We build height-adjustable desks and small machine axes. The cables between the frame and the moving part get pinched or kinked, so we need a cable drag chain to lead them.

1. **Volume and price:** 50,000 chains a year, delivered assembled, at no more than 3 euros each.
2. **Travel:** 700 mm vertical. The chain hangs in a U between two upright surfaces that face each other, 120 to 240 mm apart. The fixed mount lies within 100 mm of mid-stroke.
3. **Room along each surface:** 32 mm wide and 22 mm deep, measured from the surface.
4. **Cables:** three, each 4 to 6 mm thick, together up to 0.4 kg/m. Their mean bend radius must never fall below 28 mm.
5. **Fitting the cables:** they arrive with plugs up to 30 mm across. The fitter must be able to lay them in from the side by hand, not draw them through the whole length. They must not fall out in use.
6. **Mounts:** each surface has two tapped M3 holes, 8 mm apart, in line with the chain. We use countersunk ISO 10642 screws. No screw head may rub a cable.
7. **Strain relief:** cables must be tied at both ends with ordinary ties, 2.5 or 3.6 mm wide.
8. **Other lengths from the same parts:** up to 2.5 m hanging freely, with accelerations up to 2 m/s². On machine axes a filled run of 0.3 m must also stay level without support, sagging less than 15 mm.
9. **Mass:** no more than 250 g for the desk chain without cables.
10. **Duty:** 50,000 double strokes under cover at -40 to +80 °C, without lubrication. Some machines stand in cold stores or beside ovens.
11. **Colour:** black, with no coat that can rub off.

**Design reasoning**

**What the brief demands of the chain**

1. **Pull.** The empty chain weighs about 0.19 kg/m. The longest hanging leg pulls (0.4 + 0.19) kg/m × 2.5 m × (9.81 + 2) m/s² = 17.4 N. I design for 25 N to leave room for jerks.

2. **Level run.** Taken on the safe side as a cantilever, 0.3 m of filled chain puts 5.8 N/m × (0.3 m)² / 2 = 0.26 N·m on one joint. The chain therefore needs a firm stop against bending backwards.

3. **Length.** The moving end goes up to 350 + 100 = 450 mm above or below the fixed end. A relaxed loop at the widest spacing takes about 420 mm. I choose 49 links of 20 mm, which is 980 mm between the end pivots. At the end of the stroke the shorter leg still has (980 - 420 - 450) / 2 = 55 mm of straight chain, so the loop stays clear of the bracket.

**Bending one way, and only so far**

4. **A chain of rigid links, not a hose.** A corrugated hose is cheaper, but it has no definite least radius and cannot carry a level run. Links with stops do both.

5. **30 degrees a joint at 20 mm pitch.** Six joints then make the tightest U, with the pivots on a 38.6 mm radius. The thinnest cable, 4 mm, lying against the inner crossbars runs at about 32 mm. With 36 degrees a joint it would run at 26 mm, which fails the brief. A 15 mm pitch would need 66 links for the same length. A 30 mm pitch needs only 33, but each joint would then kink the cable by about 45 degrees.

6. **Two stops on each side plate.** The inset end of a link has a beak with a level underside, 2.5 mm below the pivot. It lands on a ledge in the neighbour and stops the joint straight. A flat below the beak, slanted by 30 degrees, lands on a shoulder 6 mm from the pivot and sets the least radius. On the level run each beak carries 260 N·mm / 7 mm / 2 = 19 N on about 3.5 mm², or 5 MPa.

7. **Holes set low.** The pins are 6.7 mm and the holes 7.0 mm. The holes lie 0.15 mm below the pivot line, so the pin bears on the top of its hole just as the beak lands. The play then does not add to the sag.

**Letting cables in but not out**

8. **A split outer crossbar.** Hinged lids would add 49 pieces a chain and 49 lids to open. An open slot wide enough for 6 mm would let the cables out. I split the outer bar into two flexible tongues with a 2.5 mm slit, narrower than the thinnest cable. The slit is slanted by 14 degrees, so a straight cable does not line up with it.

9. **Tongues 0.6 mm thick.** They slope inward by about 1.3 mm to the slit as a funnel, and their edges are rounded for the cable. Their strain grows with thickness. I estimate 3.5% for a 6 mm cable, close to what conditioned nylon bears, so a tongue twice as thick would be overstrained.

10. **A solid bar on the inside of the bend.** A taut cable pulls toward the inside, so the 2.5 mm bar goes there and the slit goes outside.

11. **Passage 20 mm wide and 14.6 mm high at the slit.** Three 6 mm cables need 18 mm side by side. The height gives the tongues room to fold while a cable passes.

12. **Outside 28 × 19 mm.** The width is the passage plus, on each side, two 1.9 mm plates with 0.2 mm between them. Both plate ends are round within the height, so nothing swings out past the back of the chain in the bend.

**Joints without separate pins**

13. **Pins moulded on the links.** Separate pins would mean two for each of 50 joints, or 5 million a year, which the price does not allow.

14. **A snap that goes together lengthwise.** The pin tips stand 13.9 mm from the middle of the chain. A 15 degree bevel brings their leading edge down to 13.0 mm, and a ramp opens the eye to 13.3 mm at its tip. The pins therefore enter and wedge the plates apart. The split outer bar lets the link flex.

15. **Engagement of 1.7 mm.** The trailing side of the pin keeps its full height and carries the pull. At 25 N the bearing pressure is 12.5 N / (6.7 × 1.4 mm) = 1.3 MPa, the 1.4 mm being the depth less the chamfer. The depth is there to stop the joint coming undone sideways. I estimate 7 N a side for that.

**Ends that screw down and hold ties**

16. **An open channel with its floor on the outside of the bend.** That is where the surfaces are. The screws go in from the open side. The mounting face stands 0.5 mm proud of the links and keeps them off the surface.

17. **Sunk screws.** The floor is 2.5 mm thick, with 3.4 mm holes countersunk to 6.9 mm, so the heads lie below the cables.

18. **Two tie teeth on each bracket.** They are cranked 1.5 mm off the surface so that a tie passes behind them. Their tips widen from 3.5 to 6 mm to keep it on. Windows in the cheeks take a strap as well.

**Materials**

19. **Links in unfilled PA6.** It runs dry on itself and lets the tongues flex. Glass-filled nylon has too little stretch for them, and polypropylene is too soft for the stops at 80 °C. The mass limit leaves under 5 g a piece (250 g / 51), which keeps the walls near 2 mm.

20. **Brackets in PA6 with 30% glass.** They have no tongues, and they need stiffness under the screws.

21. **Both are coloured black in the mass.**

**Making**

- **Link, 2.45 million a year:** injection moulded, eight cavities in a row. At 16 s a shot that is about 1,360 press hours.
  - The mould opens along the chain, and its halves meet in the passage at the middle of the crossbars. The passage has 0.5 degrees of draft both ways from there.
  - One pair of side slides forms the pins, holes and plate outlines.
- **Brackets, 50,000 of each:** injection moulded. The channel draws straight out, and side slides form the pivots and strap windows.
- **Ledges:** cut steel-safe and set at the first trial of the tool.
- **Bought parts:** none in the chain. Screws, ties and cables are the customer's.

**Assembly**

1. Condition the mouldings with moisture, since dry nylon is brittle.
2. Push the first link's pins into the hole bracket until both click.
3. Add the other links, all with their tongues on the same side.
4. Push the pin bracket into the last link.
5. Roll the chain through its bend to find half-seated joints.
6. On site, for cables with large plugs, twist the brackets off, one pin first, and screw them down. Press the cables into the links, then snap the chain back into the brackets with the cables in their channels.
7. Tie the cables and run the whole stroke slowly.

**Check against the brief**

| Need | Verdict |
|---|---|
| 1. Price | Not costed. Moulding, tools, nylon and 50 snaps a chain must be quoted against 3 euros before release. One repeated link, moulded pins and no lids serve it. |
| 2. Travel and spacing | Met: 560 mm either side of level against 450, with a 420 mm loop. The tightest U needs 95 mm between surfaces. |
| 3. Room | Met by the brackets and the straight chain: 28 mm wide, 19.5 mm deep, in 32 × 22 mm. Not shown for the hanging legs: at 240 mm a limp chain hangs as a catenary and leans some 20 mm inward halfway down; only the cables' stiffness holds it back. How far a leg leans inward at wide spacings is to be worked out, and tested with the cables in. Past 2.5 mm it needs a guide, which isn't in the model yet. |
| 4. Cables and radius | Met: 18 mm of cables in 20 mm. Mean radius 32 mm for the thinnest cable, or just over 30 mm with the play taken up, against 28 mm. |
| 5. Laying in | Met in layout, with the brackets off for large plugs. Thumb force and hold to be tested. |
| 6. Mounts | Met: two sunk M3 holes, 8 mm apart. |
| 7. Ties | Met: 9.5 mm of tooth behind each tip, for ties up to 3.6 mm. |
| 8. Hanging length | Not shown: 17.4 N is within the 25 N I design for, but how far the pull spreads the plates off their pins at 80 °C is to be worked out. |
| 8. Level run | Open: the give and creep of the ledges at 80 °C must be calculated against 15 mm of sag. To be tested. |
| 9. Mass | Met: about 190 g against 250 g. |
| 10. Duty and temperature | To be tested, above all snaps and tongues at -40 °C, pin wear over 50,000 double strokes, and links dried out beside ovens. |
| 11. Colour | Met: black in the mass, no coat. |

**Trade-offs I accept**

- With the brackets clipped on, only plugs up to about 11 × 20 mm pass beside the hole bracket.
- Pulling a cable out through the slit strains the tongues more than pressing it in. Cables are better drawn out from the end, once any plug too big for the passage is off.
- The chain has no camber. A ledge 0.1 mm too low gives about 0.7 degrees a joint, or some 7 mm of sag in the middle of a 0.3 m run held at both ends. This stays open: if the whole sag reaches 15 mm, the ledges must be raised in the tool.
- The deep pins strain the end links most, by an estimated 1.5%, because the brackets are stiffer.
- A pulled joint that is off its stop lengthens by 0.15 mm.
- The chain has no stop at the ends of the stroke. The desk or machine must provide it; the buyer has yet to confirm that it does.

design.py (build123d, millimetres) builds the pieces and their assembly, and ends with product, the parts list, where each made piece names the folder of its shop programs. Its other words: bodies: what moves as one, the first standing still; joins: how the copies of a body hold; joints: a tree, each at 0 in the pose drawn; stops: copies that meet at the end of a range; loops: pins that close a linkage; cables: drawn only; order: each copy with the way it comes from, and how far; show: about six seconds of the product at work; stands: false if it is held, hung or bolted down; mounted: what a wall, door or bench holds; limp: a chain's hinge; hosted: borne by the machine named in part_of; part_of: the larger machine; carries: the load of its use; yearly: how many are made in a year; spec: the ratings, loads, sizes and flows of such a product.

FILE: design.py
from math import cos, radians, sin, tan

from build123d import *


# Link: x runs along the chain from the pin, y across it, +z to the outside of the bend
PITCH = 20
WIDTH = 28
HEIGHT = 19
INNER_WIDTH = 20
PLATE = 1.9  # each half of a stepped side plate
SEAM = 0.3  # gap round the eye and the beak, and so the overtravel of the snap
STEP = 5  # from the pin to the blunt tips of the step that faces the eye
NOSE = 6  # from the pin to the slanted flat of the inset plate
BEAK = 8.5  # from the pin to the round tip above that flat
LEDGE = 2.5  # from the pin down to the ledge on which the beak lands
CORNER_R = 0.3
SWING = 30  # travel of a joint, for a least radius of 38.6
DRAFT = 0.5
PIN_HEIGHT = 2
PIN_CHAMFER = 0.3
PIN_CORE = 3  # keeps the pin's wall even with the plate
BEVEL = 15  # lead-in on the pin's front half and inside the eye's tip
RAMP = 5.5  # from the pivot to the lead-in of the eye
HOLE_D = 7
PIN_PLAY = 0.3  # on the diameter
BAR_X = 7.5  # middle of both crossbars
BAR_LENGTH = 10
BAR = 2.5  # thickness of the solid crossbar
BAR_CROWN = 0.06  # draft on both faces of a crossbar
CROWN_R = 20
EDGE_R = 0.6  # where the cable rubs
ROOT_R = 0.8  # inside corners that carry load
TONGUE = 0.6  # folds in for cables up to 6 mm; thicker ones are threaded from the end
TONGUE_R = 0.2  # its edges
TONGUE_ROOT_R = 0.4
TONGUE_CORNER_R = 2
FUNNEL_DEPTH = 1.5  # the tongues slope in toward the slit
SLIT = 2.5
SLIT_ANGLE = 14

# Brackets: x runs from the pivot to the teeth, the floor lies at +z
BRACKET = 25.5  # from the pivot to the end of the cheeks
FLOOR_FROM = 6.5  # from the pivot to the floor
FLOOR = 2.5  # also the teeth
STAND_OFF = 0.5  # keeps the links off the mount
CHEEK = 3  # behind the joint
CHEEK_FROM = 12
SHUT_OFF = 3  # draft where steel closes on steel
SCREW_D = 3.4  # ISO 273 clearance hole for M3
SINK_D = 6.9  # 90 degree countersink: the head of an ISO 10642 M3 lies below the floor
SCREW_END = 4
SCREW_PITCH = 8
WINDOW_LENGTH = 6
WINDOW_HEIGHT = 13
WINDOW_END = 2
COMB = 16  # beyond the cheeks
TOOTH_LIFT = 1.5  # room for a cable tie between the teeth and the mount
TOOTH_LENGTH = 11
TOOTH_WIDTH = 3.5
TOOTH_PITCH = 7.5
TIP_LENGTH = 1.5
TIP_WIDTH = 6
TOOTH_R = 0.4

# The hanging chain: straight joints in each leg, and the joint angles of half the loop
LONG_LEG, SHORT_LEG = 19, 9
HALF_LOOP = [1, 3, 5, 7, 9, 10, 11, 11, 11, 11, 11]
ROLL = 15
CABLE_D = 5
CABLE_SIDE = 5.5  # off the middle of the passage
CABLE_EXIT = 5

BENDS = [0] * LONG_LEG + HALF_LOOP + HALF_LOOP[::-1] + [0] * SHORT_LEG
LINKS = len(BENDS) - 1
BOTTOM = LONG_LEG + len(HALF_LOOP)  # the lowest link
SETTLING = (LONG_LEG + 1, LONG_LEG + 5)  # pivots that find their own angle as the loop rolls
STROKE = [-2 * PITCH * SHORT_LEG, 2 * PITCH * LONG_LEG]  # until one leg or the other has run into the loop
SLOPE = tan(radians(DRAFT))
TOP = HEIGHT / 2
MOUNT = TOP + STAND_OFF  # the brackets' mounting face
INNER = INNER_WIDTH / 2
INSET = INNER + PLATE  # outer face of the inset plate
OUTSET = WIDTH / 2 - PLATE  # inner face of the outset plate
POCKET = BEAK + SEAM  # from the pivot to the back of the beak's pocket
# On its straight stop the pin bears on the top of its hole. The hole lies that much lower, so that a loaded joint stops at 0 degrees
# and cannot bend back; a hanging chain has no camber. From 1 degree on the pin has all its play
HOLE_DROP = PIN_PLAY / 2
REACH = 2 * PITCH  # past the ends of any piece
FROM_X, TO_X = (Align.MIN, Align.CENTER), (Align.MAX, Align.CENTER)


def side_outline(length, nose=True, eye_at=None):
    """A side plate. Its ends are round within its height, so nothing swings out past the back of the chain.
    The underside of the nose's beak stops the joint straight, the slanted flat below it at the least radius."""
    throat, heel = (NOSE / cos(radians(SWING)) - depth * tan(radians(SWING)) for depth in (LEDGE, TOP))
    start = TOP - BEAK if nose else 0
    with BuildSketch() as outline:
        if nose:
            with Locations((start, 0)):
                Circle(TOP)
            split(bisect_by=Plane.XZ.offset(LEDGE), keep=Keep.BOTTOM)
            Polygon((-throat, -LEDGE), (-heel, -TOP), (start, -TOP), (start, -LEDGE), align=None)
            fillet(outline.vertices().filter_by(lambda corner: corner.X < 0 and corner.Y < 0), CORNER_R)
        with Locations((start, 0)):
            Rectangle(length - start, HEIGHT, align=FROM_X)
        if eye_at is not None:
            with Locations((eye_at, 0)):
                Circle(TOP)
    return outline.sketch


def recesses():
    """The room on both sides of a pin end for the neighbour's outset plates."""
    with BuildPart() as room:
        with BuildSketch(Plane.XZ.offset(INSET)):
            Circle(TOP + SEAM)
            Rectangle(2 * STEP, 2 * HEIGHT)
        extrude(amount=2 * PLATE)
        mirror(about=Plane.XZ)
    return room.part


def pivot_pins():
    """Both pins: cored, chamfered to find their holes, and bevelled on the side that enters first."""
    with BuildPart() as pins:
        with BuildSketch(Plane.XZ.offset(INSET)):
            Circle((HOLE_D - PIN_PLAY) / 2)
            Circle(PIN_CORE / 2, mode=Mode.SUBTRACT)
        extrude(amount=PIN_HEIGHT)
        chamfer(pins.faces().sort_by(Axis.Y)[0].outer_wire().edges(), PIN_CHAMFER)
        split(bisect_by=Plane((0, -INSET - PIN_HEIGHT, 0), z_dir=(sin(radians(BEVEL)), cos(radians(BEVEL)), 0)))
        mirror(about=Plane.XZ)
    return pins.part


def eye_gap(start, slope):
    """The room between two outset plates, from x = start past their pivot. It opens by slope, and flares at their tips to take the pins."""
    knee = OUTSET + (RAMP - start) * slope
    with BuildSketch() as gap:
        Polygon((start, 0), (REACH, 0), (REACH, knee + (REACH - RAMP) * tan(radians(BEVEL))), (RAMP, knee), (start, OUTSET), align=None)
        mirror(about=Plane.XZ)
    return gap.sketch


def passage():
    """The room between a link's side plates, drafted from the crossbars toward both ends.
    It widens at the shoulders, which stop the next nose's flats, and in the pockets above the ledges, which stop its beaks."""
    with BuildPart() as room:
        with BuildSketch(Plane.XZ * Pos(PITCH, 0)):
            with Locations((TOP - BEAK, 0)):
                Circle(TOP + SEAM)
            split(bisect_by=Plane.XZ.offset(LEDGE), keep=Keep.BOTTOM)
            with Locations((-NOSE, 0)):
                Rectangle(REACH, 2 * HEIGHT, align=FROM_X)
        extrude(amount=WIDTH, both=True)
        extrude(Pos(PITCH, 0) * eye_gap(-POCKET - SEAM, SLOPE), amount=HEIGHT, both=True, mode=Mode.INTERSECT)
        with BuildSketch() as plan:
            Polygon((BAR_X - REACH, 0), (BAR_X + REACH, 0), (BAR_X + REACH, INNER + REACH * SLOPE), (BAR_X, INNER),
                    (BAR_X - REACH, INNER + REACH * SLOPE), align=None)
            fillet(plan.vertices().group_by(Axis.X)[1], CROWN_R)
            mirror(about=Plane.XZ)
        extrude(amount=HEIGHT, both=True)
    return room.part


def bar_section(top, thickness):
    """A crossbar from the side, crowned on both faces."""
    back, front, bottom = BAR_X - BAR_LENGTH / 2, BAR_X + BAR_LENGTH / 2, top - thickness
    with BuildSketch() as section:
        Polygon((BAR_X, top), (back, top - BAR_CROWN), (back, bottom + BAR_CROWN),
                (BAR_X, bottom), (front, bottom + BAR_CROWN), (front, top - BAR_CROWN), align=None)
        fillet(section.vertices().group_by(Axis.X)[1], CROWN_R)
    return section.sketch


def tongue():
    """One half of the outer bar. It slopes in from its plate and ends at the slanted slit, rounded all round for the cable."""
    reach = INNER + PLATE / 2
    with BuildPart() as leaf:
        with BuildSketch(Plane.XZ):
            add(bar_section(TOP - FUNNEL_DEPTH, TONGUE))
        extrude(amount=reach, dir=(0, INNER, FUNNEL_DEPTH))
        with Locations((BAR_X, 0, TOP)):
            Box(2 * BAR_LENGTH, SLIT, TOP, rotation=(0, 0, SLIT_ANGLE), mode=Mode.SUBTRACT)
        fillet(leaf.edges().filter_by(Axis.Z).sort_by(Axis.Y)[:2], TONGUE_CORNER_R)
        rim = leaf.faces().filter_by(Plane.YZ)[0].edges().sort_by(SortBy.LENGTH)[-2:]
        fillet(rim, TONGUE_R)
    return leaf.part


def roots(link, low, high):
    """The edges in which a crossbar meets the walls, between two heights."""
    at_walls = link.edges().filter_by(lambda e: abs(abs(e.center().Y) - INNER) < 0.1 and abs(e.center().X - BAR_X) < BAR_LENGTH / 2 + 0.1)
    return at_walls.filter_by_position(Axis.Z, low, high)


def make_link():
    with BuildPart() as link:
        # two walls
        with Locations((PITCH / 2, 0, 0)):
            Box(REACH, WIDTH, HEIGHT + 2 * PLATE)
        add(passage(), mode=Mode.SUBTRACT)
        # the solid crossbar and the tongues, blended into them
        with BuildSketch(Plane.XZ) as section:
            add(bar_section(BAR - TOP, BAR))
            fillet(section.vertices().group_by(Axis.Y)[-2], EDGE_R)
        extrude(amount=INNER + PLATE / 2, both=True)
        add([tongue().rotate(Axis((BAR_X, 0, 0), (0, 0, 1)), turn) for turn in (0, 180)])
        fillet(roots(link, TOP - BAR, TOP + 0.1), TONGUE_ROOT_R)
        fillet(roots(link, 0.1 - TOP, BAR - TOP + 0.1), ROOT_R)
        # outline and step of the side plates
        with BuildSketch(Plane.XZ):
            add(side_outline(PITCH, eye_at=PITCH))
        extrude(amount=WIDTH, both=True, mode=Mode.INTERSECT)
        add(recesses(), mode=Mode.SUBTRACT)
        # pivots
        add(pivot_pins())
        with Locations(Plane.XZ * Pos(PITCH, -HOLE_DROP)):
            Hole(HOLE_D / 2)
    return link.part


def channel():
    """The room between a bracket's cheeks, drafted from the floor. It is as narrow as a link's passage at the joint, and wider behind."""
    depth = TOP + MOUNT
    with BuildPart() as room:
        with BuildSketch(Plane.XY.offset(-TOP)):
            Rectangle(2 * REACH, 2 * (INNER + depth * SLOPE))
            with Locations((CHEEK_FROM, 0)):
                Rectangle(REACH, WIDTH - 2 * (CHEEK - depth * SLOPE), align=FROM_X)
        extrude(amount=depth, taper=DRAFT)
    return room.part


def mouth(upper):
    """The hole bracket's room for the first link's nose, drafted away from the ledges: up for the beaks, or down along the shoulders."""
    ledges = Plane((0, 0, -LEDGE), x_dir=(-1, 0, 0), z_dir=(0, 0, 1 if upper else -1))
    with BuildPart() as room:
        with BuildSketch(ledges):
            add(eye_gap(-POCKET if upper else -NOSE, 0))
        extrude(amount=HEIGHT)
        draft(room.faces().filter_by(Plane.XY, reverse=True).sort_by(Axis.X)[:-1], ledges, -DRAFT)
        draft(room.faces().sort_by(Axis.X)[-1], ledges, -SHUT_OFF if upper else -DRAFT)
    return room.part


def comb():
    """Two teeth, cranked off the mounting face so that a cable tie passes behind them; the wide tips keep it on."""
    root, tip = BRACKET + COMB - TOOTH_LENGTH, BRACKET + COMB
    face = [(BRACKET, MOUNT), (root, MOUNT - TOOTH_LIFT), (tip, MOUNT - TOOTH_LIFT)]
    with BuildPart() as teeth:
        with BuildSketch() as plan:
            with Locations((root, 0)):
                Rectangle(COMB, TOOTH_PITCH + TOOTH_WIDTH, align=TO_X)
            with Locations([(tip, side * TOOTH_PITCH / 2) for side in (-1, 1)]):
                Rectangle(TOOTH_LENGTH, TOOTH_WIDTH, align=TO_X)
                Rectangle(TIP_LENGTH, TIP_WIDTH, align=TO_X)
            fillet(plan.vertices(), TOOTH_R)
        extrude(amount=MOUNT)
        with BuildSketch(Plane.XZ):
            Polygon(*[(x, z - FLOOR) for x, z in face], *face[::-1], align=None)
        extrude(amount=WIDTH, both=True, mode=Mode.INTERSECT)
    return teeth.part


def bracket_body(pin_end):
    """Cheeks, floor and tie teeth, alike on both brackets."""
    with BuildPart() as body:
        with BuildSketch(Plane.XZ):
            add(side_outline(BRACKET, nose=pin_end, eye_at=None if pin_end else 0))
        extrude(amount=WIDTH / 2, both=True)
        add(channel(), mode=Mode.SUBTRACT)
        # floor
        with BuildSketch(Plane.XY.offset(MOUNT)):
            with Locations((BRACKET, 0)):
                Rectangle(BRACKET - FLOOR_FROM, WIDTH, align=TO_X)
        extrude(amount=-FLOOR)
        # room for the neighbour's plates
        add(recesses() if pin_end else [mouth(upper=True), mouth(upper=False)], mode=Mode.SUBTRACT)
        # the floor is blended into the cheeks, and rounded where the cable runs onto it
        inside = body.edges().filter_by_position(Axis.Z, MOUNT - FLOOR - 0.01, MOUNT - FLOOR + 0.01)
        sides = inside.filter_by(Axis.X).group_by(lambda e: e.center().X)[-1]
        fillet([*sides, inside.filter_by(Axis.Y).sort_by(Axis.X)[0]], ROOT_R)
        with Locations([Pos(BRACKET - SCREW_END - i * SCREW_PITCH, 0, MOUNT - FLOOR) * Rot(180, 0, 0) for i in range(2)]):
            CounterSinkHole(SCREW_D / 2, SINK_D / 2, counter_sink_angle=90)
        add(comb())
        # strap windows
        with BuildSketch(Plane.XZ):
            with Locations((BRACKET - WINDOW_END - WINDOW_LENGTH / 2, MOUNT - FLOOR - ROOT_R - WINDOW_HEIGHT / 2)):
                RectangleRounded(WINDOW_LENGTH, WINDOW_HEIGHT, ROOT_R)
        extrude(amount=WIDTH, both=True, mode=Mode.SUBTRACT)
    return body.part


def make_hole_bracket():
    with BuildPart() as bracket:
        add(bracket_body(pin_end=False))
        with Locations(Plane.XZ * Pos(0, -HOLE_DROP)):
            Hole(HOLE_D / 2)
    return bracket.part


def make_pin_bracket():
    with BuildPart() as bracket:
        add(bracket_body(pin_end=True))
        add(pivot_pins())
    return bracket.part


def hang():
    """The place of each link and of the pin bracket, from the first pivot down, round the loop and up."""
    places = [Plane((0, 0, 0), x_dir=(0, 0, -1), z_dir=(0, -1, 0)).location]
    for bend in BENDS[1:]:
        places.append(places[-1] * Pos(PITCH, 0, 0) * Rot(0, bend, 0))
    lift = Pos(0, 0, TOP - min(place.position.Z for place in places))
    return [lift * place for place in places]


PLACES = hang()

if __name__ == "__main__":
    link = make_link()
    assembly = Compound(children=[
        PLACES[0] * Rot(0, 0, 180) * make_hole_bracket(),  # Hole bracket-1
        *[place * link for place in PLACES[:-1]],  # Link
        PLACES[-1] * make_pin_bracket(),  # Pin bracket-1
    ])

COPIES = ["Hole bracket-1", *[f"Link-{i + 1}" for i in range(LINKS)], "Pin bracket-1"]
BODIES = ["fixed end", *[f"link {i + 1}" for i in range(LINKS)], "moving end"]
JOINTS = [f"pivot {i + 1}" for i in range(LINKS)]  # the last pivot closes the loop with the moving end


def on_cable(link, point, heading=(1, 0, 0)):
    """A point of the cable and its direction, given in the frame of that link."""
    frame = Plane(PLACES[link - 1])
    spot = frame.from_local_coords(point)
    return [BODIES[link], list(spot), list((frame.from_local_coords(Vector(point) + heading) - spot).normalized())]


CABLE = [on_cable(CABLE_EXIT, (-111, -6, 120), (1, 0, -1)),
         on_cable(CABLE_EXIT, (-39, -6, 45), (1, 0.05, -1)),
         on_cable(CABLE_EXIT, (BAR_X - PITCH / 2, -1, TOP - FUNNEL_DEPTH), (1, 0.15, -1)),
         on_cable(CABLE_EXIT, (BAR_X, 0, 2), (1, 0.05, -0.15)),
         *[on_cable(i, (BAR_X, CABLE_SIDE, 0)) for i in range(CABLE_EXIT + 2, LINKS + 2)],
         on_cable(LINKS + 1, (BRACKET, CABLE_SIDE, -1), (1, 0, -0.15)),
         on_cable(LINKS + 1, (165, CABLE_SIDE, -33), (1, 0, -0.2)),
         on_cable(LINKS + 1, (265, CABLE_SIDE, -49), (1, 0, -0.1))]


def rolled(links):
    """The moving end rises two pitches for each link that rolls through the loop."""
    bends = BENDS[links:] + [0] * links
    return {"stroke": 2 * PITCH * links, **{joint: bends[i] - BENDS[i] for i, joint in enumerate(JOINTS) if i not in SETTLING}}


product = {
    "name": "Cable drag chain",
    "yearly": 50000,
    "pieces": {"Link": {"folder": "link", "material": "PA6", "finish": "black plastic"},  # unfilled, so that the tongues can flex
               "Hole bracket": {"folder": "hole_bracket", "material": "PA6-GF30", "finish": "black plastic"},
               "Pin bracket": {"folder": "pin_bracket", "material": "PA6-GF30", "finish": "black plastic"}},
    "bodies": {body: [copy] for body, copy in zip(BODIES, COPIES)},
    # each pivot snaps together once and then turns freely; it is not a rigid join
    "joins": [[COPIES[i + 1], COPIES[i], "snap"] for i in range(LINKS + 1)],
    # the slide is the desk's or machine's own: the chain has no guide, and no stop at either end of the stroke
    "joints": [{"name": "stroke", "type": "slide", "on": "fixed end", "moves": "moving end", "at": list(PLACES[-1].position),
                "axis": [0, 0, 1], "range": STROKE, "hosted": True},
               *[{"name": joint, "type": "hinge", "on": BODIES[i], "moves": BODIES[i + 1], "at": list(PLACES[i].position),
                  "axis": [1, 0, 0], "range": [-BENDS[i], SWING - BENDS[i]], "limp": True} for i, joint in enumerate(JOINTS)]],
    "loops": [{"between": BODIES[-2:], "at": list(PLACES[-1].position), "axis": [1, 0, 0]}],
    "stops": [{"joint": joint, "at": end - BENDS[i], "between": COPIES[i:i + 2]} for i, joint in enumerate(JOINTS) for end in (0, SWING)],
    "cables": [{"d": CABLE_D, "finish": "white plastic", "through": CABLE}],
    "order": [{"put": [COPIES[0]]},
              *[{"put": [copy], "from": list(Plane(place).x_dir), "travel": PITCH} for copy, place in zip(COPIES[1:], PLACES)]],
    "show": [{"move": rolled(n), "seconds": 0.2, "steady": True} for n in (*range(1, ROLL), *range(ROLL, -1, -1))],
    "carries": [{"on": [f"Link-{BOTTOM}"], "newtons": 50}],
    "spec": {"size": [WIDTH, None, None], "grams": 190, "celsius": [-40, 80],
             # two M3 holes in line on each bracket
             "mates": [["Hole bracket-1", f"holes {SCREW_PITCH}"], ["Pin bracket-1", f"holes {SCREW_PITCH}"]]},
    "stands": False,
    "part_of": "height-adjustable desk or machine axis",
    "mounted": ["Hole bracket-1", "Pin bracket-1"],  # by the user's countersunk M3 screws, one to the fixed part and one to the moving part
}
